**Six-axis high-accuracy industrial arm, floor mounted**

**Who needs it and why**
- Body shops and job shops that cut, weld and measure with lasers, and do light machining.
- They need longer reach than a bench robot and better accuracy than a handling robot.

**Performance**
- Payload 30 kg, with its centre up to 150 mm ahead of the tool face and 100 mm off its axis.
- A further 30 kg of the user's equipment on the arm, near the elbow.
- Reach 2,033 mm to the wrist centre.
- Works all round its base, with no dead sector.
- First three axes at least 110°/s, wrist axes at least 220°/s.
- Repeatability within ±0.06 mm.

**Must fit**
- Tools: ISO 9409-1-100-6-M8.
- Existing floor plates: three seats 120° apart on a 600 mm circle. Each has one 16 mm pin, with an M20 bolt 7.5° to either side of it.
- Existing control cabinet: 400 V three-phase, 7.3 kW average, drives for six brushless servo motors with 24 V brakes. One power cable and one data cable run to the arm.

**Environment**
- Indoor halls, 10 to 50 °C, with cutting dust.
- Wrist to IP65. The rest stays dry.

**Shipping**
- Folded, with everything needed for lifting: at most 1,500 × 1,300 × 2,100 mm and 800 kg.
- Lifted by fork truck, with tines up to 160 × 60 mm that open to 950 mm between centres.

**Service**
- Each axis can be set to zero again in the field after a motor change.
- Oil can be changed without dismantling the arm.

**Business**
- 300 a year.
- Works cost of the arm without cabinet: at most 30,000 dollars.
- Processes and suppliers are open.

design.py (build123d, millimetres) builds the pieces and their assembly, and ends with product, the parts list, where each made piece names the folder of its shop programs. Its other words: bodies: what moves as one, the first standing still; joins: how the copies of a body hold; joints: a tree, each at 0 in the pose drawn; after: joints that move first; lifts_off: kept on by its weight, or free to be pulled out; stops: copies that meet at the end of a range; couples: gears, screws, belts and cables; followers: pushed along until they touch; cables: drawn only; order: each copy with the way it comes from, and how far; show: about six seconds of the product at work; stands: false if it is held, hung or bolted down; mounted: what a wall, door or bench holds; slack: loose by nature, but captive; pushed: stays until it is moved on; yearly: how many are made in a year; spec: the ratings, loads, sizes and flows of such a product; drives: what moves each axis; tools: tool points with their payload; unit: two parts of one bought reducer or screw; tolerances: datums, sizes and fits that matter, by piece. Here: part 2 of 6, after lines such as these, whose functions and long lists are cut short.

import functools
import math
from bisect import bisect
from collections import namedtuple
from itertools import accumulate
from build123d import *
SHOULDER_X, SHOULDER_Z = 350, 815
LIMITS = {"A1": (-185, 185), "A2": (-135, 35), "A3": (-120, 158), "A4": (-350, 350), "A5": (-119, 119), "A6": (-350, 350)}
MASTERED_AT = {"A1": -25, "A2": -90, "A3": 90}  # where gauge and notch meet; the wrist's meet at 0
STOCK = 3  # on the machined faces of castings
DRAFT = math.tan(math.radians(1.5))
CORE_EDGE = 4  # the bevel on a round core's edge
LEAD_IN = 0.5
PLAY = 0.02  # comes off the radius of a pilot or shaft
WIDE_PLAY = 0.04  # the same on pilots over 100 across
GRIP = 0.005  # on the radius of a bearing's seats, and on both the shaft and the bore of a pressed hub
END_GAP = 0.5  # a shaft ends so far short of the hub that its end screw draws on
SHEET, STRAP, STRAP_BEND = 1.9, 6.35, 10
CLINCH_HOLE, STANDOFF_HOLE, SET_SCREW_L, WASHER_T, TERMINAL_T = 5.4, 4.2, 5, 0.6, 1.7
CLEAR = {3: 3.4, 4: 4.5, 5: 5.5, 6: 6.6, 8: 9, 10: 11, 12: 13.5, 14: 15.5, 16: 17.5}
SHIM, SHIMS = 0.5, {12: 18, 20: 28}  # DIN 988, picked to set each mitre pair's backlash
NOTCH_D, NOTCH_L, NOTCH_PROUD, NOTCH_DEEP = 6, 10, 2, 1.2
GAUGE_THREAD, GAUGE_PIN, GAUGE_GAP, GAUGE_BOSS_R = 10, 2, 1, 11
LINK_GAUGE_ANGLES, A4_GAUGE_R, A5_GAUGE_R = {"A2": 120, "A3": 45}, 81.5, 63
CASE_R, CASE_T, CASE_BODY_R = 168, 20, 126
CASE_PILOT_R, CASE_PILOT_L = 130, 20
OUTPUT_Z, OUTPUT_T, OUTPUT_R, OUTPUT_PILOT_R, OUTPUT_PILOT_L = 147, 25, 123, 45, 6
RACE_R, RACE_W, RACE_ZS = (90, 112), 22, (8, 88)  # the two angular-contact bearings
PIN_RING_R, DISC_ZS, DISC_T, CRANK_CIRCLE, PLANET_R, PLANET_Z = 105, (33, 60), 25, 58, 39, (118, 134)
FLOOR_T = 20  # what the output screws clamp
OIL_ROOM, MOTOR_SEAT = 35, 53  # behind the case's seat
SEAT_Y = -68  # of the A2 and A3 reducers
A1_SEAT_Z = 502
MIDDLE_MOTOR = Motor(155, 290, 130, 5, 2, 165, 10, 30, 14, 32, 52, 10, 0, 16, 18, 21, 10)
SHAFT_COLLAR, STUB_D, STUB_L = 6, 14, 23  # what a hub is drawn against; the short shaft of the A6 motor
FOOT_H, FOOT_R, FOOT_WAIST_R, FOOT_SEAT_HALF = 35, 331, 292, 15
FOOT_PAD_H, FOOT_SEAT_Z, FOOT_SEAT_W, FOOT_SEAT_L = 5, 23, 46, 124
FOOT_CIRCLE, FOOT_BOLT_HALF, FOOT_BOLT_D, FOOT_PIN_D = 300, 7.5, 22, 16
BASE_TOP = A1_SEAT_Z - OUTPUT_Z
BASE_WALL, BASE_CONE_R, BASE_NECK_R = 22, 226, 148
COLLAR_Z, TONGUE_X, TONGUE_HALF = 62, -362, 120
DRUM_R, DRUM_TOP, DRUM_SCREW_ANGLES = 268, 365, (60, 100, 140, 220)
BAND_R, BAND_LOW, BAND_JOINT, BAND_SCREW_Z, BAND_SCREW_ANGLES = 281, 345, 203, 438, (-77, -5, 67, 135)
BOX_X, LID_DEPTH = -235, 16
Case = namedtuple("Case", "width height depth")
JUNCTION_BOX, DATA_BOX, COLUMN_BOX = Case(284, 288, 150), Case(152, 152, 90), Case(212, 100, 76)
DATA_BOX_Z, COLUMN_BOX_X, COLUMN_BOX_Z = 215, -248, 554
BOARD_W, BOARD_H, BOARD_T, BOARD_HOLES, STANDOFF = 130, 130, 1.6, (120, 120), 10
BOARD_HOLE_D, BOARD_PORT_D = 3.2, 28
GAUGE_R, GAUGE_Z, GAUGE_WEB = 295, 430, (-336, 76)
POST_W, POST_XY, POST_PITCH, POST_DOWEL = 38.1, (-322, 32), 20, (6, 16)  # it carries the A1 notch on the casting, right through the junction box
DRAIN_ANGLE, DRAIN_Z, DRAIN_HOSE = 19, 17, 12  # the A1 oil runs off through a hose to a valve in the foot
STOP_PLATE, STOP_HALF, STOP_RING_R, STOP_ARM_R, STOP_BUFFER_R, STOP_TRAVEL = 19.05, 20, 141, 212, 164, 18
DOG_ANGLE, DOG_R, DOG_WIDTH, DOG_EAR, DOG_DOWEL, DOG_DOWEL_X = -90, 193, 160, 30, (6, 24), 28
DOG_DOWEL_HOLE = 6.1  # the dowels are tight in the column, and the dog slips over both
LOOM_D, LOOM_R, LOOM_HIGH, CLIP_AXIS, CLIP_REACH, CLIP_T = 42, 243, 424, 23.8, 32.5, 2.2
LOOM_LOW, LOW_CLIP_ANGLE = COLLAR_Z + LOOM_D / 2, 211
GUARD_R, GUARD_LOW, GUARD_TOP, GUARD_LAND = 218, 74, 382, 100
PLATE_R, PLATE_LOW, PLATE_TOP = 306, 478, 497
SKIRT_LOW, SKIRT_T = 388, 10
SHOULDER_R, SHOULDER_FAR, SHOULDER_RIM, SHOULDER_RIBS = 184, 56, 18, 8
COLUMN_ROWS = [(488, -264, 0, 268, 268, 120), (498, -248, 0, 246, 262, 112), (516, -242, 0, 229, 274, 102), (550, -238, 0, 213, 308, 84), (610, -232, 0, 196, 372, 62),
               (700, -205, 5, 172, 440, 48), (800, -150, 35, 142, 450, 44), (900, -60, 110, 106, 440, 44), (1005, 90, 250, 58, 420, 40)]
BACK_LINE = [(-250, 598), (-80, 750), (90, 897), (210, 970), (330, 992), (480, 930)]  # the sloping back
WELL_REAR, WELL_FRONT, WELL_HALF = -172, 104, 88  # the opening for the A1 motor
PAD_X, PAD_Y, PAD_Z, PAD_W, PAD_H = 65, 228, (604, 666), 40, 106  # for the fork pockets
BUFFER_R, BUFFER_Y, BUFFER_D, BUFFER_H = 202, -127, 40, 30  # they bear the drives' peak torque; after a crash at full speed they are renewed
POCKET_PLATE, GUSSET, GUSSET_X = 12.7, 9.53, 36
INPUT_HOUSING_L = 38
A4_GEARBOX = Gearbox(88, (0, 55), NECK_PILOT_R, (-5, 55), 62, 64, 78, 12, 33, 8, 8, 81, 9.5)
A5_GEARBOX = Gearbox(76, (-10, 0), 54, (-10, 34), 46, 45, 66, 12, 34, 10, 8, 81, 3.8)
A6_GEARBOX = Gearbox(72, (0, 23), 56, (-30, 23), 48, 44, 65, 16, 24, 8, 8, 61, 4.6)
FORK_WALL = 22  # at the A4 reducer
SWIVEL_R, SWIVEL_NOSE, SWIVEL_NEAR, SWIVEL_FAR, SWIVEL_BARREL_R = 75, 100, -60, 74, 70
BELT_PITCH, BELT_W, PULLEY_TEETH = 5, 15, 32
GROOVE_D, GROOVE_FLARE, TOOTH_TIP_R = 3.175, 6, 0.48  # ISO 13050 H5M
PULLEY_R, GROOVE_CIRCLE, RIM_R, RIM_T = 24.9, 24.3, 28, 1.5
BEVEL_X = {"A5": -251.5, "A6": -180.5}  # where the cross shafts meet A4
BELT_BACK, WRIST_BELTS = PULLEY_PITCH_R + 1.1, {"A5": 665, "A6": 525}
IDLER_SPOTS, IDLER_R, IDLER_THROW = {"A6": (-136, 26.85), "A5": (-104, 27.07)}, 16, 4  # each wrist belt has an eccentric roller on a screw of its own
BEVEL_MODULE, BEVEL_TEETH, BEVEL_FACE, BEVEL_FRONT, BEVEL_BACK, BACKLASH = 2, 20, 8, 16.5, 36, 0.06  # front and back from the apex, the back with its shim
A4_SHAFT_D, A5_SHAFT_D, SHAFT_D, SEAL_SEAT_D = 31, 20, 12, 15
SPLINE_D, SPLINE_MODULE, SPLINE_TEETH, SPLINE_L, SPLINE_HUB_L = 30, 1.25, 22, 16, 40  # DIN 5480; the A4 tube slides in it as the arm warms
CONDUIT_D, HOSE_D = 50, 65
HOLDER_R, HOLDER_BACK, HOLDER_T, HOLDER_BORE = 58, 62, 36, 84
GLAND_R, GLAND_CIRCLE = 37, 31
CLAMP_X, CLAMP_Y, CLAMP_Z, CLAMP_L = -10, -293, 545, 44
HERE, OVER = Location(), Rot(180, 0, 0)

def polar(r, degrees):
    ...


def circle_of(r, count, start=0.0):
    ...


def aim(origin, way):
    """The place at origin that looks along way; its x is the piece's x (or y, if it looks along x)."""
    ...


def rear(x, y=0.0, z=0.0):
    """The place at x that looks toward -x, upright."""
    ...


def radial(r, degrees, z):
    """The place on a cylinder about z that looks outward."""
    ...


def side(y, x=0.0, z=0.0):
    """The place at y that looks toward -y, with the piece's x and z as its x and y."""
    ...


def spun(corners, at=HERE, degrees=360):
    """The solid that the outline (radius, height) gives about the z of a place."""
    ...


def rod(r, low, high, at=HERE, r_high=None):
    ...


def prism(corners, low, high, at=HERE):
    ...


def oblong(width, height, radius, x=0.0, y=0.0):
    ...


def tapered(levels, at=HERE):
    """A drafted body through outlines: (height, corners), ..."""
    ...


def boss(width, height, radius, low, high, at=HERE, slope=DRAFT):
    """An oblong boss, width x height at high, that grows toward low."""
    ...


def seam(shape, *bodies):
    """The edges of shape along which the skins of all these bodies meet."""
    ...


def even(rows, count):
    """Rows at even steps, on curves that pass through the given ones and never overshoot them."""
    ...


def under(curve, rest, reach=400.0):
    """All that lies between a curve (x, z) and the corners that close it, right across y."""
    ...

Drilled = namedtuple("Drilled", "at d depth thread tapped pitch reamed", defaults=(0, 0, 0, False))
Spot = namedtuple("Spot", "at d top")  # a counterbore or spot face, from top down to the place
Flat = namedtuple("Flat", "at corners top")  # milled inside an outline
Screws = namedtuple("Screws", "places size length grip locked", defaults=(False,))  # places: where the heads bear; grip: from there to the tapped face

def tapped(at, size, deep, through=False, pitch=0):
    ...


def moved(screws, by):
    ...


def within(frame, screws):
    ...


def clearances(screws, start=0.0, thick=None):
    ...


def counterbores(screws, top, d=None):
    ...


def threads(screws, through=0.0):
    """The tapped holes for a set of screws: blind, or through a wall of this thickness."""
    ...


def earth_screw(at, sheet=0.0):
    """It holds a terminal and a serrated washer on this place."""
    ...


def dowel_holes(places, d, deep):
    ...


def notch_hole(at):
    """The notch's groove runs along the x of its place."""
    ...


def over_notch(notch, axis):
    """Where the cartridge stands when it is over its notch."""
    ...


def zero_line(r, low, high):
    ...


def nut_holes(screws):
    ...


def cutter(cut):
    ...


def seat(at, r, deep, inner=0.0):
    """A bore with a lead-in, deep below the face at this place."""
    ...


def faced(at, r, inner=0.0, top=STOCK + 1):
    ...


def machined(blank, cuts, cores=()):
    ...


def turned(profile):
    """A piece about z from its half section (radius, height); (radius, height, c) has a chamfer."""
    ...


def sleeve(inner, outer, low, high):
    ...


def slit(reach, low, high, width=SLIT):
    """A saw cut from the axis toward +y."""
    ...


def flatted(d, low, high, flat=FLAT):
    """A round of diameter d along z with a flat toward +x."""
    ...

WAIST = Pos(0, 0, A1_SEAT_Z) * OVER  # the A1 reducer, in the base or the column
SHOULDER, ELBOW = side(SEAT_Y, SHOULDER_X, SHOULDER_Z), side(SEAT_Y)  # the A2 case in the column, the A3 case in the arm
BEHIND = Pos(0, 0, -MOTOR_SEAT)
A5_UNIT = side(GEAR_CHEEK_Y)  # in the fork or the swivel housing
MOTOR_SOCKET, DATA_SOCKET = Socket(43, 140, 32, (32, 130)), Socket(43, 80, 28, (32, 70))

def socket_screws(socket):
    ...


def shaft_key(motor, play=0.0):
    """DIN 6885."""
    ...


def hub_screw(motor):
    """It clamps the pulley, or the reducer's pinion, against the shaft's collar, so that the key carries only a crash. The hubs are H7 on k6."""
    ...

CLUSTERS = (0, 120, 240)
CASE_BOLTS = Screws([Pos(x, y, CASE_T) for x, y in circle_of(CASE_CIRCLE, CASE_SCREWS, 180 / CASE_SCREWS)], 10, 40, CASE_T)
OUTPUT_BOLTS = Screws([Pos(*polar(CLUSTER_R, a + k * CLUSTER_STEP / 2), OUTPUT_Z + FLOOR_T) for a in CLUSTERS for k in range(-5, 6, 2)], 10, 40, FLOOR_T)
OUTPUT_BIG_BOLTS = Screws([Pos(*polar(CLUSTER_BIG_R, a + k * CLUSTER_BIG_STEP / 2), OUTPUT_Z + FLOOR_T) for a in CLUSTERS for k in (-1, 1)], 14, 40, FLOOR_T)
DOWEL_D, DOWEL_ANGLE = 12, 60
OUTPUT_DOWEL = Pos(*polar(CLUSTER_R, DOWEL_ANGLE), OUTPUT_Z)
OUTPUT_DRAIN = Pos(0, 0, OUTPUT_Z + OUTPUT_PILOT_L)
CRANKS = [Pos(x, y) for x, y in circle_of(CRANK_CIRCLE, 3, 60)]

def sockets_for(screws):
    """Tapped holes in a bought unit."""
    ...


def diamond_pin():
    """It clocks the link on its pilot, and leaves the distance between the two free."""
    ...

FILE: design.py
@functools.cache
def make_reducer_output(drained=False):
    """The output flange and the rear plate, joined by three posts. At A1 it hangs lowest, and has the oil's drain port."""
    r, under, pinion = RACE_R[0] - PLAY, OUTPUT_Z - OUTPUT_T, CRANK_CIRCLE - PLANET_R + 1
    with BuildPart() as carrier:
        add(turned([(pinion, RACE_ZS[1]), (r, RACE_ZS[1]), (r, under - 2), (RACE_R[1] - 4, under - 2 + 0.1), (RACE_R[1] - 4, under), (OUTPUT_R, under), (OUTPUT_R, OUTPUT_Z, 1), (OUTPUT_PILOT_R - PLAY, OUTPUT_Z),
                    (OUTPUT_PILOT_R - PLAY, OUTPUT_Z + OUTPUT_PILOT_L, 1), (0, OUTPUT_Z + OUTPUT_PILOT_L), (0, PLANET_Z[1] + 3), (pinion, PLANET_Z[1] + 3)]))
        add(sleeve(pinion, r, RACE_ZS[0], RACE_ZS[0] + RACE_W))
        add([rod(20, RACE_ZS[0], RACE_ZS[1], Pos(*polar(CRANK_CIRCLE + 4, a))) for a in CLUSTERS])
        add(diamond_pin())
        for at in CRANKS:
            add([rod(13, 0, PLANET_Z[0], at), rod(PLANET_R + 1, PLANET_Z[0] - 1, PLANET_Z[1] + 1, at)], mode=Mode.SUBTRACT)
        add(sockets_for(OUTPUT_BOLTS) + sockets_for(OUTPUT_BIG_BOLTS), mode=Mode.SUBTRACT)
        if drained:
            add(rod(6, -OUTPUT_T, 0, OUTPUT_DRAIN), mode=Mode.SUBTRACT)
    return carrier.part


@functools.cache
def make_reducer_bearing():
    return sleeve(*RACE_R, 0, RACE_W)


@functools.cache
def make_reducer_disc():
    with BuildPart() as disc:
        with BuildSketch():
            Circle(PIN_RING_R - 0.5)
            with PolarLocations(CRANK_CIRCLE + 4, 3):
                Circle(23, mode=Mode.SUBTRACT)
            with Locations(*CRANKS):
                Circle(20, mode=Mode.SUBTRACT)
            Circle(20, mode=Mode.SUBTRACT)
        extrude(amount=DISC_T)
    return disc.part


@functools.cache
def make_reducer_crank():
    """With its needle cages and its spur gear."""
    low, high = DISC_ZS[0], DISC_ZS[1] + DISC_T
    return turned([(0, RACE_ZS[0]), (13, RACE_ZS[0]), (13, low), (20, low), (20, high), (13, high), (13, PLANET_Z[0]), (PLANET_R, PLANET_Z[0]), (PLANET_R, PLANET_Z[1]), (0, PLANET_Z[1])])


@functools.cache
def make_reducer_seal():
    return sleeve(RACE_R[0], RACE_R[1], RACE_ZS[1] + RACE_W, RACE_ZS[1] + RACE_W + 9)


@functools.cache
def make_reducer_pinion():
    """It goes on to the motor's keyed shaft on the bench, and is drawn tight by a screw right through it."""
    motor, teeth, top = MIDDLE_MOTOR, CRANK_CIRCLE - PLANET_R - 0.3, PLANET_Z[1] + 1
    bore, start, floor, screw = motor.shaft / 2, SHAFT_COLLAR - MOTOR_SEAT, motor.shaft_l + END_GAP - MOTOR_SEAT, moved(hub_screw(motor), BEHIND)
    body = turned([(bore, start, 1), (25, start, 1), (25, 5, 2), (14, 5), (14, PLANET_Z[0] - 2), (teeth, PLANET_Z[0] - 2), (teeth, top, 1), (0, top), (0, floor), (bore, floor)])
    return machined(body, [*counterbores(screw, 14), *clearances(screw)], [BEHIND * shaft_key(motor, 0.02)])


def case_seat(at, stock=STOCK):
    """What a housing needs to take a reducer's case."""
    return [faced(at, CASE_R + 4, CASE_PILOT_R - 8, stock + 1), seat(at, CASE_PILOT_R, CASE_PILOT_L + 1, CASE_PILOT_R - 16), *threads(moved(CASE_BOLTS, at))]


def oil_room(at, motor):
    """The room behind a reducer, as cast."""
    r = CASE_PILOT_R - STOCK
    return spun([(0, 10), (r + 0.3, 10), (r - 0.8, CORE_EDGE - OIL_ROOM), (r - 0.8 - CORE_EDGE, -OIL_ROOM), (motor.pilot / 2 - STOCK, -OIL_ROOM), (motor.pilot / 2 - STOCK - 0.6, -MOTOR_SEAT - STOCK - 1), (0, -MOTOR_SEAT - STOCK - 1)], at)


def output_seat(at, r):
    """What a link needs to take a reducer's output."""
    face = at * Pos(0, 0, OUTPUT_Z) * OVER
    return [faced(face, r), seat(face, OUTPUT_PILOT_R, OUTPUT_PILOT_L + 1, OUTPUT_PILOT_R - 16), Drilled(at * OUTPUT_DOWEL * OVER, DOWEL_D, 13, reamed=True),
            *(hole for bolts in (OUTPUT_BOLTS, OUTPUT_BIG_BOLTS) for hole in clearances(bolts._replace(places=[at * p * Pos(0, 0, -FLOOR_T) * OVER for p in bolts.places])))]


# ================================================================ wrist reducers: single-stage cycloidal, in grease
def gearbox_case_holes(box):
    return circle_of(box.case_circle, box.case_count, 180 / box.case_count)


def gearbox_output_holes(box):
    return circle_of(box.output_circle, box.output_count, 180 / box.output_count)


def gearbox_output_screws(box, grip, length):
    return Screws([Pos(x, y, box.output_z + grip) for x, y in gearbox_output_holes(box)], box.output_screw, length, grip, True)


A4_CASE_SCREWS = Screws([Pos(x, y, 46) for x, y in gearbox_case_holes(A4_GEARBOX)], 8, 100, 46 + INPUT_HOUSING_L)
A5_CASE_SCREWS = Screws([Pos(x, y, -18) * OVER for x, y in gearbox_case_holes(A5_GEARBOX)], 5, 30, 18)
A6_CASE_SCREWS = Screws([Pos(x, y, A6_GEARBOX.flange[1]) for x, y in gearbox_case_holes(A6_GEARBOX)], 5, 35, A6_GEARBOX.flange[1])
# The output screws are of class 12.9; at 24 kN each and a friction of 0.15 those of A5 carry 1200 N m, and those of A6 690
A4_OUTPUT_SCREWS, A6_OUTPUT_SCREWS = gearbox_output_screws(A4_GEARBOX, FORK_WALL, 35), gearbox_output_screws(A6_GEARBOX, 12, 25)
A5_OUTPUT_SCREWS = Screws([Pos(x, y, A5_GEARBOX.body[0]) * OVER for x, y in gearbox_output_holes(A5_GEARBOX)], A5_GEARBOX.output_screw, 70, A5_GEARBOX.output_z - A5_GEARBOX.body[0], True)
# input: hub radius, bore, its ends; the output's pilot radius
INPUTS = {A4_GEARBOX: (20, A5_SHAFT_D + 3, (-30, 40), 25), A5_GEARBOX: (13, SHAFT_D + 1, (-14, 26), 18), A6_GEARBOX: (13, 0, (BEVEL_BACK - SWIVEL_NOSE, 16), 15)}
A5_INPUT_SEAT, POST_R = 22, 6.5  # the length of the flatted bore in the A5 input; the posts of its output, round the screws
A4_NOTCH = Rot(0, 0, 90) * Pos(A4_GAUGE_R, 0, A4_GEARBOX.flange[1])
A4_PLUGS = [radial(A4_GEARBOX.flange_r - 2, degrees, 12) for degrees in (120, 210)]  # grease goes in at one and out at the other
A5_NOTCH = aim((-A5_GAUGE_R, SWIVEL_FAR, 0), (0, 1, 0))  # in the swivel housing
A5_GAUGE = over_notch(A5_NOTCH, "A5")  # in the fork
A5_GAUGE_WAY = Drilled(A5_UNIT.inverse() * A5_GAUGE, GAUGE_THREAD + 0.5, 19)


def gearbox_rooms(box):
    """Where the discs' room begins and ends, and its radius."""
    return box.body[0] + 8, box.body[0] + 26, box.output_r + 1


def gearbox_dowel(box):
    return Pos(-box.output_circle, 0, box.output_z)


def make_gearbox_case(box, screws):
    hub = INPUTS[box][0]
    low, high, r = gearbox_rooms(box)
    with BuildPart() as case:
        add(turned([(hub, box.body[0]), (box.body_r - WIDE_PLAY, box.body[0], LEAD_IN), (box.body_r - WIDE_PLAY, box.body[1], LEAD_IN), (hub, box.body[1])]))
        add(turned([(hub, box.flange[0]), (box.flange_r, box.flange[0], 1), (box.flange_r, box.flange[1], 1), (hub, box.flange[1])]))
        add([rod(r, low, high), rod(box.output_r, box.body[0] if box is A5_GEARBOX else high, box.output_z)], mode=Mode.SUBTRACT)
    more = {A4_GEARBOX: [*counterbores(screws, 10), notch_hole(A4_NOTCH), *(cut for at in A4_PLUGS for cut in (Spot(at, 15, 3), Drilled(at, 9, 24, 10, 10, 1)))],
            A5_GEARBOX: [A5_GAUGE_WAY], A6_GEARBOX: [zero_line(box.flange_r, *box.flange)]}
    return machined(case.part, [*clearances(screws), *more[box]])


def make_gearbox_output(box, screws):
    """With the inner race of its crossed-roller bearing."""
    hub, bore, (_, end), pilot = INPUTS[box]
    low, high, _ = gearbox_rooms(box)
    top, way = box.output_z + 3, min(bore / 2 + 1, 12)
    with BuildPart() as output:
        add(turned([(hub + 0.5, high), (box.output_r - PLAY, high), (box.output_r - PLAY, box.output_z, LEAD_IN), (pilot - PLAY, box.output_z), (pilot - PLAY, top, LEAD_IN), (way if bore else 0, top),
                    (way if bore else 0, end + 1), (hub + 0.5, end + 1)]))
        add(rod(3 - PLAY, 0, 5, gearbox_dowel(box)))
        if box is A5_GEARBOX:  # its screws go right through it, from its rear plate
            add([sleeve(hub, box.output_r - PLAY, box.body[0], low), *gearbox_posts(box, POST_R)])
            add([cutter(hole) for hole in clearances(screws)], mode=Mode.SUBTRACT)
        else:
            add(sockets_for(screws), mode=Mode.SUBTRACT)
    return output.part


def gearbox_posts(box, r):
    return [rod(r, *gearbox_rooms(box)[:2], Pos(x, y)) for x, y in gearbox_output_holes(box) if box is A5_GEARBOX]


def make_gearbox_discs(box):
    low, high, r = gearbox_rooms(box)
    hub = INPUTS[box][0] + 4.1
    discs = turned([(hub, low + 1), (r - 0.3, low + 1), (r - 0.3, low + 9), (hub + 6, low + 9), (hub + 6, low + 10), (r - 0.3, low + 10), (r - 0.3, high), (hub, high)])
    return machined(discs, [], gearbox_posts(box, POST_R + 1))


def spline_outline(play=0.0):
    """The hub's teeth, or with play the shaft's. Their involute flanks are drawn straight"""
    tip, root = SPLINE_D / 2 - 10 * play, SPLINE_D / 2 - SPLINE_MODULE - 10 * play
    half = lambda r: 0.44 * SPLINE_MODULE + (SPLINE_D / 2 - r) * math.tan(math.radians(30)) - play
    return [tuple((Rot(0, 0, 360 * k / SPLINE_TEETH) * Pos(r, way * half(r))).position)[:2] for k in range(SPLINE_TEETH) for r, way in ((root, -1), (tip, -1), (tip, 1), (root, 1))]


def make_gearbox_input(box):
    """The eccentric shaft; hollow with a spline or a flatted seat, or with a flatted stub for a mitre gear."""
    hub, bore, (start, end), _ = INPUTS[box]
    low, high, _ = gearbox_rooms(box)
    r = hub - PLAY
    with BuildPart() as shaft:
        add(turned([(0, start), (r, start, LEAD_IN), (r, low + 0.1), (hub + 4, low + 0.1), (hub + 4, high - 0.1), (r, high - 0.1), (r, end), (0, end)]))
        if box is A4_GEARBOX:
            add(prism(spline_outline(PLAY / 2), start - SPLINE_L, start) & turned([(0, start - SPLINE_L), (SPLINE_D / 2, start - SPLINE_L, 1.6), (SPLINE_D / 2, start), (0, start)]))
            add(rod(bore / 2, start - SPLINE_L, end), mode=Mode.SUBTRACT)
        elif bore:
            add([flatted(SHAFT_D - 2 * GRIP, start, end), rod(bore / 2, start + A5_INPUT_SEAT, end)], mode=Mode.SUBTRACT)
        else:
            add(flatted(SHAFT_D + 2 * GRIP, BEVEL_FRONT - SWIVEL_NOSE, start))
    return shaft.part


def gearbox_seat(box, at):
    """The pilot and the dowel hole for a wrist reducer's output."""
    return [seat(at * Pos(0, 0, box.output_z) * OVER, INPUTS[box][3], 3.5), Drilled(at * gearbox_dowel(box) * OVER, 6, 7, reamed=True)]


# ================================================================ belts and mitre gears
def belt_edges(r, centres, idler):
    """A belt's line at radius r round two like pulleys: both wraps, the lower run, and the upper run, which an idler may press in."""
    first, second, reach = Vector(0, 0), Vector(centres, 0), BELT_BACK + IDLER_R + 0.03
    on = lambda centre, radius, degrees: centre + Vector(*polar(radius, degrees))
    arc = lambda centre, radius, start, end: Edge.make_three_point_arc(*(on(centre, radius, a) for a in (start, (start + end) / 2, end)))
    if idler:
        (x, y), roller = idler, Vector(*idler)
        a, b = (math.degrees(math.atan2(y, u) + way * math.acos(reach / math.hypot(u, y))) for u, way in ((x, 1), (x - centres, -1)))
        upper = [Edge.make_line(on(second, r, b), on(roller, r - reach, b)), arc(roller, r - reach, b, a), Edge.make_line(on(roller, r - reach, a), on(first, r, a))]
    else:
        a = b = 90
        upper = [Edge.make_line(on(second, r, b), on(first, r, a))]
    return (a, b), [arc(first, r, a, 270), Edge.make_line(on(first, r, 270), on(second, r, -90)), arc(second, r, -90, b), *upper]


@functools.cache
def make_belt(centres, idler=None):
    """HTD 5M round pulleys at the origin and along +x. The fillets at the roots of its teeth are left out"""
    step, ((a, b), edges) = 360 / PULLEY_TEETH, belt_edges(GROOVE_CIRCLE, centres, idler)
    teeth = [polar(GROOVE_CIRCLE, 270 - k * step) for k in range(int((270 - a) / step) + 1)]
    teeth += [(centres + x, y) for k in range(int((b + 90) / step) + 1) for x, y in [polar(GROOVE_CIRCLE, k * step - 90)]]
    for path, before, after in ((edges[1], 0, 0), (Wire(edges[3:]), (b + 90) % step / step * BELT_PITCH, (270 - a) % step / step * BELT_PITCH)):
        length = before + path.length + after
        count = round(length / BELT_PITCH)
        teeth += [tuple(path @ ((k * length / count - before) / path.length))[:2] for k in range(1, count)]
    with BuildPart() as belt:
        with BuildSketch():
            add(Face(Wire(belt_edges(BELT_BACK, centres, idler)[1])))
            add(Face(Wire(belt_edges(PULLEY_R + 0.03, centres, idler)[1])), mode=Mode.SUBTRACT)
            with Locations(*teeth):
                Circle(1.49)
        extrude(amount=BELT_W)
    return belt.part


def make_wrist_belt(axis):
    x, z = IDLER_SPOTS[axis]
    return make_belt(-BEVEL_X[axis], (x - BEVEL_X[axis], z))


def tooth_path(off=0.0):
    """One flank of a pulley's tooth gap on +x, or the path that runs so far off it: the flank's two ends, the end of the tip's round, and that round's centre."""
    along, across = Vector(*polar(1, GROOVE_FLARE)), Vector(*polar(1, 90 + GROOVE_FLARE))
    foot = Vector(GROOVE_CIRCLE, 0) + across * (GROOVE_D / 2 + TOOTH_TIP_R)
    centre = foot + along * (math.sqrt((PULLEY_R - TOOTH_TIP_R) ** 2 - foot.dot(across) ** 2) - foot.dot(along))
    return foot - across * (TOOTH_TIP_R + off), centre - across * (TOOTH_TIP_R + off), centre.normalized() * (PULLEY_R + off), centre


@functools.cache
def toothed_outline():
    """A round-bottomed gap with flaring flanks, rounded tips and a short land, all round."""
    low, high, tip, centre = tooth_path()
    step, other = 360 / PULLEY_TEETH, lambda p: Vector(p.X, -p.Y)
    crest = centre + ((high + tip) / 2 - centre).normalized() * TOOTH_TIP_R
    edges = [Edge.make_three_point_arc(other(tip), other(crest), other(high)), Edge.make_line(other(high), other(low)), Edge.make_three_point_arc(other(low), (GROOVE_CIRCLE - GROOVE_D / 2, 0), low),
             Edge.make_line(low, high), Edge.make_three_point_arc(high, crest, tip), Edge.make_three_point_arc(tip, polar(PULLEY_R, step / 2), other(tip).rotate(Axis.Z, step))]
    return Face(Wire([edge.rotate(Axis.Z, k * step) for k in range(PULLEY_TEETH) for edge in edges]))

def bevel_tooth(scale):
    """A tooth's section on the back cone, or scaled toward the apex."""
    m, r = BEVEL_MODULE, BEVEL_MODULE * BEVEL_TEETH / math.sqrt(2)
    involute = lambda angle: math.tan(angle) - angle
    base = r * math.cos(math.radians(20))

    def flank(height, way):
        half = (math.pi * m - BACKLASH) / 4 / r + involute(math.radians(20)) - involute(math.acos(min(1, base / (r + height))))
        up = (r + height) * math.cos(half) - r
        return Vector((r + up) / math.sqrt(2), way * (r + height) * math.sin(half), (r - up) / math.sqrt(2)) * scale

    arcs = [Edge.make_three_point_arc(*(flank(h, way) for h in (-0.8 * m, 0.1 * m, m))) for way in (1, -1)]
    corners = [flank(-0.8 * m, 1), flank(-1.6 * m, 1), flank(-1.6 * m, -1), flank(-0.8 * m, -1)]
    return Wire([arcs[0], Edge.make_line(flank(m, 1), flank(m, -1)), arcs[1], *(Edge.make_line(a, b) for a, b in zip(corners, corners[1:]))])


@functools.cache
def make_mitre_gear(bore):
    """Its apex is the origin; the bore is a press fit, with a flat toward +x."""
    pitch, root = BEVEL_MODULE * BEVEL_TEETH / 2, 1.25 * BEVEL_MODULE / math.sqrt(2)
    small, hub, collar = 1 - BEVEL_FACE / (pitch * math.sqrt(2)), bore / 2 + 6, 0.625 * bore + 1
    toe = ((pitch - root) * small, (pitch + root) * small)
    tooth = Solid.make_loft([bevel_tooth(0.995), bevel_tooth(small + 0.005)], ruled=True)
    with BuildPart() as gear:
        add(turned([(0, BEVEL_FRONT), (sum(toe) - BEVEL_FRONT, BEVEL_FRONT), toe, (pitch - root, pitch + root), (hub, 2 * pitch - hub), (hub, BEVEL_BACK - 1, LEAD_IN), (collar, BEVEL_BACK - 1),
                    (collar, BEVEL_BACK - SHIM), (0, BEVEL_BACK - SHIM)]))
        add([Rot(0, 0, (k + 0.25) * 360 / BEVEL_TEETH) * tooth for k in range(BEVEL_TEETH)])
        add(flatted(bore - 2 * GRIP, 0, BEVEL_BACK), mode=Mode.SUBTRACT)
    return gear.part


# ================================================================ bent sheet
Sheet = namedtuple("Sheet", "t base flanges cuts")  # the underside of the base is z = 0
Flange = namedtuple("Flange", "turn out span wall")  # it stands at x = out, turned about z; wall: corners (y, z)


def bend_radius(t):
    return STRAP_BEND if t == STRAP else t


def folded(sheet):
    t, r = sheet.t, bend_radius(sheet.t)
    with BuildPart() as piece:
        add(prism(sheet.base, 0, t))
        for flange in sheet.flanges:
            turn, root = Rot(0, 0, flange.turn), flange.out - r - t
            add(spun([(r, flange.span[0]), (r + t, flange.span[0]), (r + t, flange.span[1]), (r, flange.span[1])], turn * Plane((root, 0, r + t), x_dir=(1, 0, 0), z_dir=(0, 1, 0)).location, 90))
            add(prism(flange.wall, flange.out - t, flange.out, turn * Plane.YZ.location))
    return machined(piece.part, sheet.cuts)


def tray(case, cuts):
    """A floor with four walls that meet at their inner corners."""
    t, flanges = SHEET, []
    for turn in (0, 90, 180, 270):
        out, half = (case.width / 2, case.height / 2) if turn % 180 == 0 else (case.height / 2, case.width / 2)
        wide = half - t - 0.2
        flanges.append(Flange(turn, out, (2 * t - half + 0.5, half - 2 * t - 0.5), [(-wide, 2 * t), (wide, 2 * t), (wide, case.depth), (-wide, case.depth)]))
    return Sheet(t, oblong(case.width - 4 * t, case.height - 4 * t, 0), flanges, cuts)


def on_wall(case, turn, along, z):
    """The place on the outside of a tray's wall."""
    return Rot(0, 0, turn) * Pos((case.width if turn % 180 == 0 else case.height) / 2, along, z) * Rot(0, 90, 0)


def lid_place(case):
    return Pos(0, 0, case.depth + SHEET) * OVER


def lid_screws(case, spots):
    return Screws([on_wall(case, turn, along, case.depth - 7) for turn, along in spots], 4, 8, SHEET + 0.1)


def lid(case, screws, cuts=()):
    """It drops into its box."""
    inside = 2 * (SHEET + 0.1)
    return tray(Case(case.width - inside, case.height - inside, LID_DEPTH), [*nut_holes(within(lid_place(case), screws)), *cuts])


def window(at, width, height, radius, thick=SHEET):
    return Flat(at * Pos(0, 0, -thick - 0.5), oblong(width, height, radius), thick + 1)


def port(at, d, thick=SHEET):
    return Spot(at * Pos(0, 0, -thick - 0.5), d, thick + 1)


def stud_hole(at):
    return Drilled(at * Pos(0, 0, SHEET), 5, SHEET + 0.5)


def slots(screws, start=0.0):
    """Clearance holes in a shell, drawn out along its round to take up the casting's scatter."""
    return [window(at * Pos(0, 0, -start), CLEAR[screws.size], 10, CLEAR[screws.size] / 2 - 0.1) for at in screws.places]


Shell = namedtuple("Shell", "r low high start sweep notch cuts")  # rolled sheet; r is its outside; notch: half angle and height about the seam


def rolled(shell):
    section = lambda low, high: [(shell.r - SHEET, low), (shell.r, low), (shell.r, high), (shell.r - SHEET, high)]
    with BuildPart() as piece:
        add(spun(section(shell.low, shell.high), Rot(0, 0, shell.start), shell.sweep))
        if shell.notch:
            half, top = shell.notch
            add(spun([(200, 0), (300, 0), (300, top), (200, top)], Rot(0, 0, shell.start + (shell.sweep + 360) / 2 - half), 2 * half), mode=Mode.SUBTRACT)
    return machined(piece.part, shell.cuts)


# ================================================================ stops, glands and hose holders
LUG_SIDES = ((-60, 30), (-30, 30))  # the flanks of the lugs at A2 and A3


def stop(eye, degrees, flank):
    """Where a buffer stands when the lug, pointing this way, meets it with this flank; and the wedge that carries it."""
    way, off = math.copysign(1, flank), abs(flank) + 2 + BUFFER_H
    along, turn = math.sqrt(BUFFER_R**2 - off**2), eye * Rot(0, 0, degrees)
    corners = [(-24, 0, 3), (26, 0, 4), (26, 14, 8), (6, 48, 20), (-44, 76, 6), (-60, 56, 6)]
    middle = (-12, 36)

    def plan(y):
        grow = 1 + (y - BUFFER_Y) * DRAFT / middle[1]
        return -y, [(along + middle[0] + (u - middle[0]) * grow, way * (off + middle[1] + (v - middle[1]) * grow), r) for u, v, r in corners]

    return turn * Pos(along, way * off, -BUFFER_Y) * Rot(way * 88.5, 0, 0), tapered([plan(-40), plan(BUFFER_Y - 24)], turn)


def gland_screws(at):
    return Screws([at * Pos(way * GLAND_CIRCLE, 0, 8) for way in (1, -1)], 4, 16, 8, True)


# A gland or a bush springs open at its slit, and its rib drops between two corrugations; its screws, or its holder, keep it shut
RIB_H, RIB_W = 1.5, 2


def rib(d, z):
    return [(d / 2 + 0.25, z + RIB_W / 2), (d / 2 - RIB_H, z + RIB_W / 2), (d / 2 - RIB_H, z - RIB_W / 2), (d / 2 + 0.25, z - RIB_W / 2)]


GLAND = [(CONDUIT_D / 2 + 0.25, 0, 1), (GLAND_R, 0, LEAD_IN), (GLAND_R, 16, 1.5), (GLAND_CIRCLE - 4, 16), (GLAND_CIRCLE - 4, 24, LEAD_IN), (CONDUIT_D / 2 + 0.25, 24, LEAD_IN), *rib(CONDUIT_D, 8)]
GLAND_CUTS = [*counterbores(gland_screws(HERE), 9), *clearances(gland_screws(HERE))]
BUSH_R, BARB_R, BARB_Z = HOLDER_BORE / 2 - 0.05, HOLDER_BORE / 2 + 0.35, -HOLDER_T / 2 - 0.2
BUSH_SLIT = 3  # it lets the bush close until its barb passes the holder
HOSE_BUSH = [(HOSE_D / 2 + 0.25, -HOLDER_T / 2 - 4, 2), (BUSH_R - 0.6, -HOLDER_T / 2 - 4), (BARB_R, BARB_Z - 1), (BARB_R, BARB_Z), (BUSH_R, BARB_Z), (BUSH_R, HOLDER_T / 2), (HOLDER_BORE / 2 + 4, HOLDER_T / 2),
             (HOLDER_BORE / 2 + 4, HOLDER_T / 2 + 5, 2), (HOSE_D / 2 + 0.25, HOLDER_T / 2 + 5, 2), *rib(HOSE_D, 0)]
WEAR_RING = [(CONDUIT_D / 2, -14), (CONDUIT_D / 2 + 9, -14, 6), (CONDUIT_D / 2 + 9, 14, 6), (CONDUIT_D / 2, 14)]
HOLDER_BOLTS = Screws([aim((-HOLDER_BACK - STRAP, way * 38, 0), (-1, 0, 0)) for way in (1, -1)], 8, 25, STRAP)
HOLDER_OUTLINE = [(-HOLDER_BACK, -HOLDER_R, 3), (HOLDER_R, -HOLDER_R, HOLDER_R - 1), (HOLDER_R, HOLDER_R, HOLDER_R - 1), (-HOLDER_BACK, HOLDER_R, 3)]
HOLDER_CUTS = [seat(Pos(0, 0, HOLDER_T / 2), HOLDER_BORE / 2, HOLDER_T + 0.5), *threads(HOLDER_BOLTS)]


@functools.cache
def make_gland():
    return machined(turned(GLAND), GLAND_CUTS, [slit(GLAND_R + 1, -1, 25)])


@functools.cache
def make_hose_bush():
    return machined(turned(HOSE_BUSH), [], [slit(HOLDER_R, -HOLDER_T, HOLDER_T, BUSH_SLIT)])


@functools.cache
def make_wear_ring():
    return turned(WEAR_RING)


@functools.cache
def make_hose_holder():
    """The hose runs along z."""
    return machined(prism(HOLDER_OUTLINE, -HOLDER_T / 2, HOLDER_T / 2), HOLDER_CUTS)


# ================================================================ base frame; x points to the front seat of the foot
FOOT_SEATS = (0, 120, 240)
BASE_NECK_Z = BASE_TOP - FLOOR_T - STOCK
BOX_FLOOR = FOOT_H - 2
JUNCTION_AT = rear(BOX_X, 0, BOX_FLOOR + JUNCTION_BOX.height / 2)
JUNCTION_TOP = BOX_FLOOR + JUNCTION_BOX.height
DATA_AT = side(-JUNCTION_BOX.width / 2, BOX_X - DATA_BOX.width / 2, DATA_BOX_Z)
JUNCTION_BOLTS = Screws([Pos(x, y, BOX_FLOOR + SHEET) for x, y, _ in oblong(70, 170, 0, BOX_X - 68)], 8, 16, SHEET)
DRUM_SCREWS = Screws([radial(DRUM_R, a, (FOOT_H + COLLAR_Z) / 2 + 1) for a in DRUM_SCREW_ANGLES], 6, 12, SHEET + 0.4)
DATA_SCREWS = Screws([DATA_AT * Pos(x, y, SHEET) for x, y, _ in oblong(90, 130, 0)], 4, 8, SHEET)
JUNCTION_LID_SCREWS = lid_screws(JUNCTION_BOX, [(90, -100), (90, 100), (0, -100), (180, 100)])
DATA_LID_SCREWS = lid_screws(DATA_BOX, [(90, -45), (90, 45), (270, -45), (270, 45)])
MOTOR_SOCKET_AT = Pos(-70, -10, 0) * OVER  # on the junction box's lid
DATA_SOCKET_AT = on_wall(DATA_BOX, 180, 0, 42)
BOARD_AT = Pos(0, 0, STANDOFF)
BOARD_SCREWS = Screws([Pos(x, y, STANDOFF + BOARD_T) for x, y, _ in oblong(*BOARD_HOLES, 0)], 3, 8, BOARD_T)
DATA_PORT = Pos(0, -5, 0)
LOOM_LEVEL = LOOM_LOW - JUNCTION_AT.position.Z
LOOM_WINDOW, LOOM_WINDOW_AT = (148, 60, 25), Pos(50, LOOM_LEVEL, SHEET)
LOW_CLIP = radial(GUARD_R, LOW_CLIP_ANGLE, LOOM_LOW + CLIP_REACH) * Rot(0, 0, 180)  # on the guard, where it holds the loom clear of the drum's edge
LOW_CLIP_SCREW = Screws([LOW_CLIP * Pos(0, 0, CLIP_T)], 6, 12, CLIP_T + SHEET)
JUNCTION_EARTH, COLUMN_EARTH = Pos(-70, 70, 0) * Rot(0, 0, -90), Pos(-84, 0, 0)  # their faces are masked for coating
BASE_EARTH = Pos(BOX_X - 68, 85, BOX_FLOOR + SHEET) * Rot(0, 0, 90)  # through the junction box into the casting
GUARD_SCREWS = Screws([radial(GUARD_R, a, (GUARD_LOW + GUARD_LAND) / 2) for a in (45, 135, 225, 315)], 4, 8, SHEET + 0.3)
STOP_AT = Rot(0, 0, DOG_ANGLE + 180) * Pos(0, 0, BASE_TOP)  # the ring, with its arm opposite the dog at A1 = 0
POST_AT, POST_L = Pos(*POST_XY, BOX_FLOOR), JUNCTION_BOX.height + 1
POST_ENDS = (POST_AT * OVER, POST_AT * Pos(0, 0, POST_L))
POST_SCREWS, GAUGE_SCREWS = (Screws([end * Pos(way * POST_PITCH / 2, way * POST_PITCH / 2, grip) for way in (1, -1)], 8, length, grip, True) for end, grip, length in zip(POST_ENDS, (20, STRAP), (35, 20)))
POST_DOWELS, GAUGE_DOWELS = ([end * Pos(way * POST_PITCH / 2, -way * POST_PITCH / 2) for way in (1, -1)] for end in POST_ENDS)
DOWEL_IN_POST = 10
GAUGE_AT = side(GAUGE_WEB[1], GAUGE_WEB[0], (BOX_FLOOR + POST_L + GAUGE_Z) / 2)  # the web of the bracket
A1_NOTCH = Pos(-GAUGE_R, 0, GAUGE_Z)


def drain_place():
    """On the foot's rear arc, beside the junction box."""
    x, y = polar(FOOT_R, 60 - FOOT_SEAT_HALF)
    r = (y**2 + (FOOT_WAIST_R - x) ** 2) / (2 * (FOOT_WAIST_R - x))
    return Pos(r - FOOT_WAIST_R, 0, 0) * radial(r, 180 - DRAIN_ANGLE, DRAIN_Z)


DRAIN_AT = drain_place()


def foot_plan(inset, z):
    """Three seats on a circle, and flatter arcs between them."""
    edges = []
    for at in FOOT_SEATS:
        corner = lambda a, r=FOOT_R: (*polar(r - inset, at + a), z)
        edges += [Edge.make_three_point_arc(corner(-FOOT_SEAT_HALF), corner(0), corner(FOOT_SEAT_HALF)), Edge.make_three_point_arc(corner(FOOT_SEAT_HALF), corner(60, FOOT_WAIST_R), corner(120 - FOOT_SEAT_HALF))]
    return Wire(edges)


def horn(way):
    """Where a buffer of A1 stands, and the rib that carries it."""
    turn, off, top = STOP_AT * Rot(0, 0, way * STOP_TRAVEL), STOP_HALF + BUFFER_H, STOP_PLATE / 2 + BUFFER_D / 2 + 2

    def plan(z):
        grow, tip = (STOP_PLATE / 2 - z) * DRAFT, STOP_BUFFER_R + BUFFER_D / 2
        return z, [(u, way * v, 4) for u, v in ((120 - grow, off - grow), (tip + grow, off - grow), (tip - 14 + grow, off + 30 + grow), (105 - grow, off + 30 + grow))]

    return turn * Pos(STOP_BUFFER_R, way * off, STOP_PLATE / 2) * Rot(way * 88.5, 0, 0), tapered([plan(-270), plan(top)], turn) - rod(BASE_NECK_R + 1, -3, top + 1, turn * Rot(0, 0, 180), BASE_NECK_R + 2)


A1_STOPS = [horn(way) for way in (1, -1)]


def base_hollow():
    """The room in the cone, from which the output screws of A1 go in."""
    return spun([(0, -9), (BASE_CONE_R - BASE_WALL + 10, -9), (BASE_NECK_R - BASE_WALL + 1, BASE_NECK_Z - 12, 30), (BASE_NECK_R - BASE_WALL, BASE_NECK_Z, 4), (OUTPUT_PILOT_R - STOCK, BASE_NECK_Z, 3),
                 (OUTPUT_PILOT_R - STOCK - 1, BASE_TOP + 9), (0, BASE_TOP + 9)])


@functools.cache
def base_casting():
    collar = DRUM_R - SHEET - 0.1
    with BuildPart() as base:
        add(Solid.make_loft([foot_plan(0, FOOT_PAD_H), foot_plan(1, FOOT_H)], ruled=True))
        fillet(base.faces().sort_by(Axis.Z)[-1].edges(), 9)
        gap = math.degrees(math.asin((JUNCTION_BOX.width / 2 + 12) / (collar - 18)))
        add(spun([(collar - 19, 20), (collar, 20), (collar, FOOT_H), (collar - 0.6, COLLAR_Z, 3), (collar - 18, COLLAR_Z, 3)], Rot(0, 0, gap - 180), 360 - 2 * gap))
        add(boss(BOX_X - 12 - TONGUE_X, 2 * TONGUE_HALF, 24, FOOT_PAD_H, BOX_FLOOR + STOCK, Pos((TONGUE_X + BOX_X - 12) / 2, 0, 0)))
        add(spun([(0, 20), (BASE_CONE_R + 20, 20), (BASE_CONE_R + 20, FOOT_H - 1), (BASE_CONE_R, FOOT_H + 1, 8), (BASE_NECK_R, BASE_NECK_Z - 10, 40), (BASE_NECK_R - 4, BASE_TOP + STOCK, 4), (0, BASE_TOP + STOCK)]))
        land = GUARD_R - SHEET - 0.1
        add(spun([(0, GUARD_LOW - 4), (land, GUARD_LOW - 4), (land - 0.6, GUARD_LAND, 2), (0, GUARD_LAND + 3)]))
        for a in FOOT_SEATS:
            add(boss(52, 118, 20, FOOT_PAD_H + 1, -STOCK, Rot(0, 0, a) * Pos(FOOT_CIRCLE - 10, 0, 0), 0.1))
        for _, rib in A1_STOPS:
            add(rib)
        add(base_hollow(), mode=Mode.SUBTRACT)
    return base.part


def base_cuts():
    cuts = [*output_seat(WAIST, BASE_NECK_R), *(spot for bolts in (OUTPUT_BOLTS, OUTPUT_BIG_BOLTS) for spot in counterbores(moved(bolts, WAIST), 8))]
    for a in FOOT_SEATS:
        turn = Rot(0, 0, a)
        cuts += [Flat(turn * Pos(FOOT_CIRCLE - 10, 0, 0) * OVER, oblong(56, 122, 22), STOCK + 1), Flat(turn * Pos(FOOT_CIRCLE - 3, 0, FOOT_SEAT_Z), oblong(FOOT_SEAT_W, FOOT_SEAT_L, 22), FOOT_H - FOOT_SEAT_Z + 1),
                 Drilled(turn * Pos(FOOT_CIRCLE, 0, 0) * OVER, FOOT_PIN_D, FOOT_SEAT_Z + 3, reamed=True),
                 *(Drilled(turn * Pos(*polar(FOOT_CIRCLE, way * FOOT_BOLT_HALF), FOOT_SEAT_Z), FOOT_BOLT_D, FOOT_SEAT_Z + 1) for way in (1, -1))]
    shelf = Flat(Pos(0, 0, BOX_FLOOR), oblong(BOX_X + 1 - TONGUE_X + 12, JUNCTION_BOX.width + 4, 8, (BOX_X + 1 + TONGUE_X - 12) / 2), STOCK + 1)
    post = [*counterbores(POST_SCREWS, 9), *clearances(POST_SCREWS, thick=POST_SCREWS.grip + STOCK), *dowel_holes([at * OVER for at in POST_DOWELS], POST_DOWEL[0], POST_DOWEL[1] - DOWEL_IN_POST)]
    return [*cuts, shelf, *post, *threads(JUNCTION_BOLTS), *threads(earth_screw(BASE_EARTH, SHEET)), *threads(DRUM_SCREWS), *threads(GUARD_SCREWS), *(tapped(at, 8, 18) for at, _ in A1_STOPS),
            Drilled(DRAIN_AT, 14.5, 112, 16, 15, 1.5)]


def make_base():
    return machined(base_casting(), base_cuts())


DRUM = Shell(DRUM_R, FOOT_H + 0.5, DRUM_TOP, 180.1, 359.8, (33, JUNCTION_TOP + 2), slots(DRUM_SCREWS))
GUARD = Shell(GUARD_R, GUARD_LOW, GUARD_TOP, 180.2, 359.6, None, [*slots(GUARD_SCREWS), *clearances(LOW_CLIP_SCREW, CLIP_T)])
POST_WINDOWS = [window(JUNCTION_AT.inverse() * at, POST_W + 3, POST_W + 3, 3) for at in (POST_ENDS[0], POST_AT * Pos(0, 0, JUNCTION_BOX.height))]
JUNCTION = tray(JUNCTION_BOX, [*clearances(within(JUNCTION_AT, JUNCTION_BOLTS)), *clearances(JUNCTION_LID_SCREWS, 0, SHEET), *nut_holes(within(JUNCTION_AT, DATA_SCREWS)), *POST_WINDOWS,
                               *clearances(within(JUNCTION_AT, earth_screw(BASE_EARTH, SHEET)), WASHER_T + TERMINAL_T),
                               window(LOOM_WINDOW_AT, *LOOM_WINDOW), stud_hole(JUNCTION_EARTH), port(JUNCTION_AT.inverse() * DATA_AT * DATA_PORT, 36)])
JUNCTION_LID = lid(JUNCTION_BOX, JUNCTION_LID_SCREWS, [window(MOTOR_SOCKET_AT, 30, 110, 3), *nut_holes(moved(socket_screws(MOTOR_SOCKET), MOTOR_SOCKET_AT))])
DATA = tray(DATA_BOX, [*clearances(within(DATA_AT, DATA_SCREWS)), *clearances(DATA_LID_SCREWS, 0, SHEET), port(DATA_PORT * Pos(0, 0, SHEET), 25), window(DATA_SOCKET_AT, 30, 50, 3),
                       *nut_holes(moved(socket_screws(DATA_SOCKET), DATA_SOCKET_AT)), *(Drilled(at * Pos(0, 0, SHEET - STANDOFF - BOARD_T), STANDOFF_HOLE, SHEET + 0.5) for at in BOARD_SCREWS.places)])
DATA_LID = lid(DATA_BOX, DATA_LID_SCREWS)


def gauge_bracket():
    """Carries the A1 notch under the column's rim."""
    half, root = (GAUGE_Z - BOX_FLOOR - POST_L) / 2, STRAP + STRAP_BEND
    flanges = [Flange(270, half, (-16, 48), [(-16, root), (48, root), (48, 64, 4), (-16, 64, 4)]), Flange(90, half, (-48, 16), [(-48, root), (16, root), (64, 40), (64, 124, 4), (-40, 124, 4), (-48, 90)])]
    reamed = dowel_holes([GAUGE_AT.inverse() * at for at in (A1_NOTCH, *(pin * Pos(0, 0, STRAP) for pin in GAUGE_DOWELS))], NOTCH_D, STRAP)
    return Sheet(STRAP, oblong(64, 2 * (half - root), 0, 16), flanges, [*clearances(within(GAUGE_AT, GAUGE_SCREWS)), *reamed])


def post_cuts():
    return [*threads(within(POST_AT, POST_SCREWS)), *threads(within(POST_AT, GAUGE_SCREWS)), *dowel_holes([POST_AT.inverse() * at for at in POST_DOWELS + GAUGE_DOWELS], POST_DOWEL[0], DOWEL_IN_POST)]


def make_gauge_post():
    return machined(prism(oblong(POST_W, POST_W, 0), 0, POST_L), post_cuts())


def make_stop_ring():
    """It lies on the base by its weight, greased, round the reducer's output and under its case."""
    with BuildPart() as ring:
        with BuildSketch() as plan:
            Circle(STOP_RING_R)
            Rectangle(STOP_ARM_R, 2 * STOP_HALF, align=(Align.MIN, Align.CENTER))
            fillet(plan.vertices().filter_by(lambda v: abs(abs(v.Y) - STOP_HALF) < 0.01), 4)
            Circle(OUTPUT_R + 0.5, mode=Mode.SUBTRACT)
        extrude(amount=STOP_PLATE)
    return ring.part


def make_edge_trim():
    """A rubber channel round the loom's window."""
    grown = lambda by: oblong(LOOM_WINDOW[0] + 2 * by, LOOM_WINDOW[1] + 2 * by, LOOM_WINDOW[2] + by)
    with BuildPart() as trim:
        add([prism(grown(3), 0, 2), prism(grown(0), -SHEET, 0), prism(grown(3), -SHEET - 2, -SHEET)])
        add(prism(grown(-3), -5, 5), mode=Mode.SUBTRACT)
    return trim.part


def make_drum():
    """Drum, band and guard spring open at their seams, and come off sideways to bare the loom and the stop."""
    return rolled(DRUM)


def make_loom_guard():
    """The inner wall of the loom's channel; it keeps the loom off the stop."""
    return rolled(GUARD)


def make_junction_box():
    return folded(JUNCTION)


def make_junction_lid():
    return folded(JUNCTION_LID)


def make_data_box():
    return folded(DATA)


def make_data_lid():
    return folded(DATA_LID)


def make_gauge_bracket():
    return folded(gauge_bracket())


def make_resolver_board():
    with BuildPart() as board:
        with BuildSketch():
            Rectangle(BOARD_W, BOARD_H)
            with GridLocations(*BOARD_HOLES, 2, 2):
                Circle(BOARD_HOLE_D / 2, mode=Mode.SUBTRACT)
            with Locations(DATA_PORT):  # the resolver leads come up through the board
                Circle(BOARD_PORT_D / 2, mode=Mode.SUBTRACT)
        extrude(amount=BOARD_T)
    return board.part


# ================================================================ rotating column
A2_EYE = side(0, SHOULDER_X, SHOULDER_Z)
A2_STOPS = [stop(A2_EYE, -LIMITS["A2"][0], LUG_SIDES[0][1]), stop(A2_EYE, -LIMITS["A2"][1], LUG_SIDES[0][0])]
MOTOR_DECK = A1_SEAT_Z + MOTOR_SEAT
SKIRT_R = BAND_R - SHEET - 0.1
BAND_SCREWS = Screws([radial(BAND_R, a, BAND_SCREW_Z) for a in BAND_SCREW_ANGLES], 6, 12, SHEET + 0.1)
JOINT_SCREWS = Screws([radial(BAND_R + SHEET, BAND_JOINT + way * 3, z) for way in (1, -1) for z in (399, 430)], 6, 12, 2 * SHEET + 0.1)
COLUMN_BOX_AT = rear(COLUMN_BOX_X, 0, COLUMN_BOX_Z)
COLUMN_BOX_BOLTS = Screws([COLUMN_BOX_AT * Pos(x, y, SHEET) for x, y, _ in oblong(92, 60, 0)], 6, 12, SHEET)
COLUMN_LID_SCREWS = lid_screws(COLUMN_BOX, [(90, -44), (90, 44), (0, 38), (180, -38)])
BOX_GLAND = COLUMN_BOX_AT * on_wall(COLUMN_BOX, 0, -4, 39) * Rot(0, 0, 90)
NEAR_AND_FAR = (HERE, Rot(0, 0, 180))
POCKET_BOLTS = Screws([side(-PAD_Y - POCKET_PLATE, way * PAD_X, z) for way in (1, -1) for z in PAD_Z], 16, 35, POCKET_PLATE)
CLAMP_BOLTS = Screws([Pos(CLAMP_X + way * 11, CLAMP_Y + 33, PLATE_TOP + 30) for way in (1, -1)], 6, 40, 30)
LOW_PAD = A2_EYE * Rot(0, 0, -85) * Pos(174, 0, -80) * OVER  # on the far rim of the shoulder
LOW_HOLDER = LOW_PAD * Pos(34 + HOLDER_BACK, 0, 2 * STRAP + HOLDER_T / 2)
LOW_BRACKET_AT = LOW_HOLDER * Pos(-HOLDER_BACK, 0, 0) * Rot(0, -90, 0)
LOW_BRACKET_BOLTS = Screws([LOW_PAD * Pos(0, way * 22, STRAP) for way in (1, -1)], 8, 20, STRAP)
DOG_AT = Rot(0, 0, DOG_ANGLE) * Plane((DOG_R, 0, PLATE_LOW), x_dir=(0, 1, 0), z_dir=(1, 0, 0)).location  # its y is up
DOG_BOLTS = Screws([aim((way * x, -DOG_EAR, STOP_PLATE / 2), (0, -1, 0)) for x in (48, 68) for way in (1, -1)], 10, 45, DOG_EAR)
DOG_DOWELS = [aim((way * DOG_DOWEL_X, 0, STOP_PLATE / 2), (0, 1, 0)) for way in (1, -1)]  # they take a blow that is more than the screws' friction holds
DOG_PAD = Rot(0, 0, DOG_ANGLE) * Pos(DOG_R + STOP_PLATE / 2, 0, PLATE_LOW) * OVER
HIGH_CLIPS = [Pos(way * 14, LOOM_HIGH + CLIP_REACH - PLATE_LOW, STOP_PLATE) * Rot(0, 0, 90) for way in (1, -1)]  # on the dog
HIGH_CLIP_SCREWS = Screws([at * Pos(0, 0, CLIP_T) for at in HIGH_CLIPS], 6, 12, CLIP_T)
DOG_FLANK = [(DOG_WIDTH / 2, 0, 2), (DOG_WIDTH / 2, -DOG_EAR, 2), (36, -DOG_EAR, 2), (STOP_HALF, BASE_TOP + 24 - PLATE_LOW, 0), (STOP_HALF, BASE_TOP + 1 - PLATE_LOW, 3)]
STOP_DOG = Sheet(STOP_PLATE, [*DOG_FLANK, *((-x, y, r) for x, y, r in DOG_FLANK[::-1])], [], [*clearances(DOG_BOLTS), *dowel_holes(DOG_DOWELS, DOG_DOWEL_HOLE, DOG_DOWEL[1] / 2), *threads(HIGH_CLIP_SCREWS)])
SIDE_PAD = side(-136, 222, 588) * Rot(0, 0, 55)
A1_GAUGE = Rot(0, 0, MASTERED_AT["A1"]) * over_notch(A1_NOTCH, "A1")
COLUMN_BOND = COLUMN_BOX_AT * Pos(-46, 0, SHEET) * Rot(0, 0, 90)  # through the column box into the casting


def horn_root():
    """The rib along the shoulder's barrel that carries the forward buffer of A2, which the arm's weight drives into."""
    ahead = -LIMITS["A2"][1] - 24  # degrees about A2

    def level(y, out):
        corners = ((165, 4, 4), (out - 6, -1, 6), (out + 4, -9, 20), (out + 2, -18, 20), (out - 8, -28, 6), (165, -36, 4))
        return -y, [(*polar(r, ahead + degrees), radius) for r, degrees, radius in corners]

    return tapered([level(SEAT_Y - STOCK, 222), level(-20, 223), level(SHOULDER_FAR - 10, 188)], A2_EYE)


def column_plan(z, back, widest, half, front, front_half):
    """The column's outline at height z: an egg that points to the shoulder."""
    near_front = front - 45
    points = [(back, 0), (widest + (back - widest) * 0.72, half * 0.72), (widest, half), ((widest + near_front) / 2, front_half + (half - front_half) * 0.68), (near_front, front_half), (front, 0)]
    curve = Edge.make_spline([Vector(x, y, z) for x, y in points], [Vector(0, 1, 0), Vector(0, -1, 0)])
    shares = [0, 0.1, 0.2, 0.32, 0.45, 0.58, 0.7, 0.8, 0.88, 0.93, 0.97, 1]  # like steps on every level keep the loft fair
    return Wire([Edge.make_spline([Vector((curve @ t).X, way * (curve @ t).Y, z) for t in shares], [Vector(0, way * curve.length, 0), Vector(0, -way * curve.length, 0)], parameters=shares, scale=False) for way in (1, -1)])


def tower(wall):
    """The sculpted body, or the room inside it."""
    rows = [(z, back + wall, widest, half - wall, front - 1.5 * wall, near - wall) for z, back, widest, half, front, near in COLUMN_ROWS]
    if wall:
        rows = [(PLATE_TOP, rows[2][1] - 2, 0, rows[2][3] + 2, rows[2][4] - 14, rows[2][5]), *rows[3:]]
    body = Solid.make_loft([column_plan(*row) for row in even(rows, 18)])
    sky = under([(x + 0.6 * wall, z - 0.9 * wall) for x, z in BACK_LINE], [(520, BACK_LINE[-1][1] - wall), (520, 1100), (-300, 1100), (-300, BACK_LINE[0][1] - 30 - wall)])
    with BuildPart() as sculpted:
        add(body)
        add(sky, mode=Mode.SUBTRACT)
        if not wall:
            fillet(seam(sculpted.part, body, sky), 12)
    return sculpted.part

def shoulder_dish():
    """The ribbed hollow round the A2 motor."""
    inner, rim = SHOULDER_R - SHOULDER_RIM, SEAT_Y - SHOULDER_FAR
    deck = -MOTOR_SEAT - STOCK
    with BuildPart() as dish:
        add(spun([(0, deck), (138, deck, 4), (144, -36, 5), (inner - 3, -36, 5), (inner, rim), (inner + 3, rim - 130), (0, rim - 130)], SHOULDER))
        for k in range(SHOULDER_RIBS):
            rib = [(130, -30), (inner + 9, -30), (inner + 9, rim + 6), (inner - 8, rim + 6), (130, deck - 6)]
            fin = Solid.make_loft([Wire.make_polygon([(r, way * (6 + (z + 30) * DRAFT), z) for r, z in rib]) for way in (1, -1)], ruled=True)
            add(SHOULDER * Rot(0, 0, (k + 0.5) * 360 / SHOULDER_RIBS) * fin, mode=Mode.SUBTRACT)
    return dish.part


@functools.cache
def column_skin():
    """The column's outside as cast, before its cores are set."""
    far = SEAT_Y - SHOULDER_FAR
    with BuildPart() as column:
        add(tower(0))
        add(spun([(0, SKIRT_LOW), (SKIRT_R, SKIRT_LOW), (SKIRT_R, PLATE_LOW + 1), (PLATE_R, PLATE_LOW + 2, 5), (PLATE_R, PLATE_TOP - 3, 6), (200, PLATE_TOP + 0.5), (0, PLATE_TOP + 0.5)]))
        add(spun([(0, STOCK), (SHOULDER_R + 3, STOCK), (SHOULDER_R + 50, 140), (0, 140)], SHOULDER), mode=Mode.SUBTRACT)
        add(spun([(0, STOCK), (SHOULDER_R - 2, STOCK, 2), (SHOULDER_R, SEAT_Y), (SHOULDER_R - 1.5, far, 8), (0, far)], SHOULDER))
        add([horn_root(), *(wedge for _, wedge in A2_STOPS)])
        for turn in NEAR_AND_FAR:
            for way in (1, -1):
                add(boss(PAD_W, PAD_H, 10, 140, PAD_Y + STOCK, turn * side(0, way * PAD_X, sum(PAD_Z) / 2), 0.05))
        add(boss(124, 92, 14, -40, 0, COLUMN_BOX_AT, 0.1))
        add(boss(64, 34, 10, 60, -SIDE_PAD.position.Y, SIDE_PAD * Pos(0, 0, SIDE_PAD.position.Y), 0.08))
        add(prism(oblong(CLAMP_L + 4, 70, 3, CLAMP_X, 40 - PLATE_R), PLATE_TOP - 9, PLATE_TOP))
        add(rod(9, -10, 0, A1_GAUGE, 8))
        add(shoulder_dish(), mode=Mode.SUBTRACT)
        add(boss(22, 68, 9, -102, STOCK, LOW_PAD))
    return column.part


def well():
    return [(WELL_REAR, -WELL_HALF, 80), (WELL_FRONT, -WELL_HALF, 36), (WELL_FRONT, WELL_HALF, 36), (WELL_REAR, WELL_HALF, 80)]
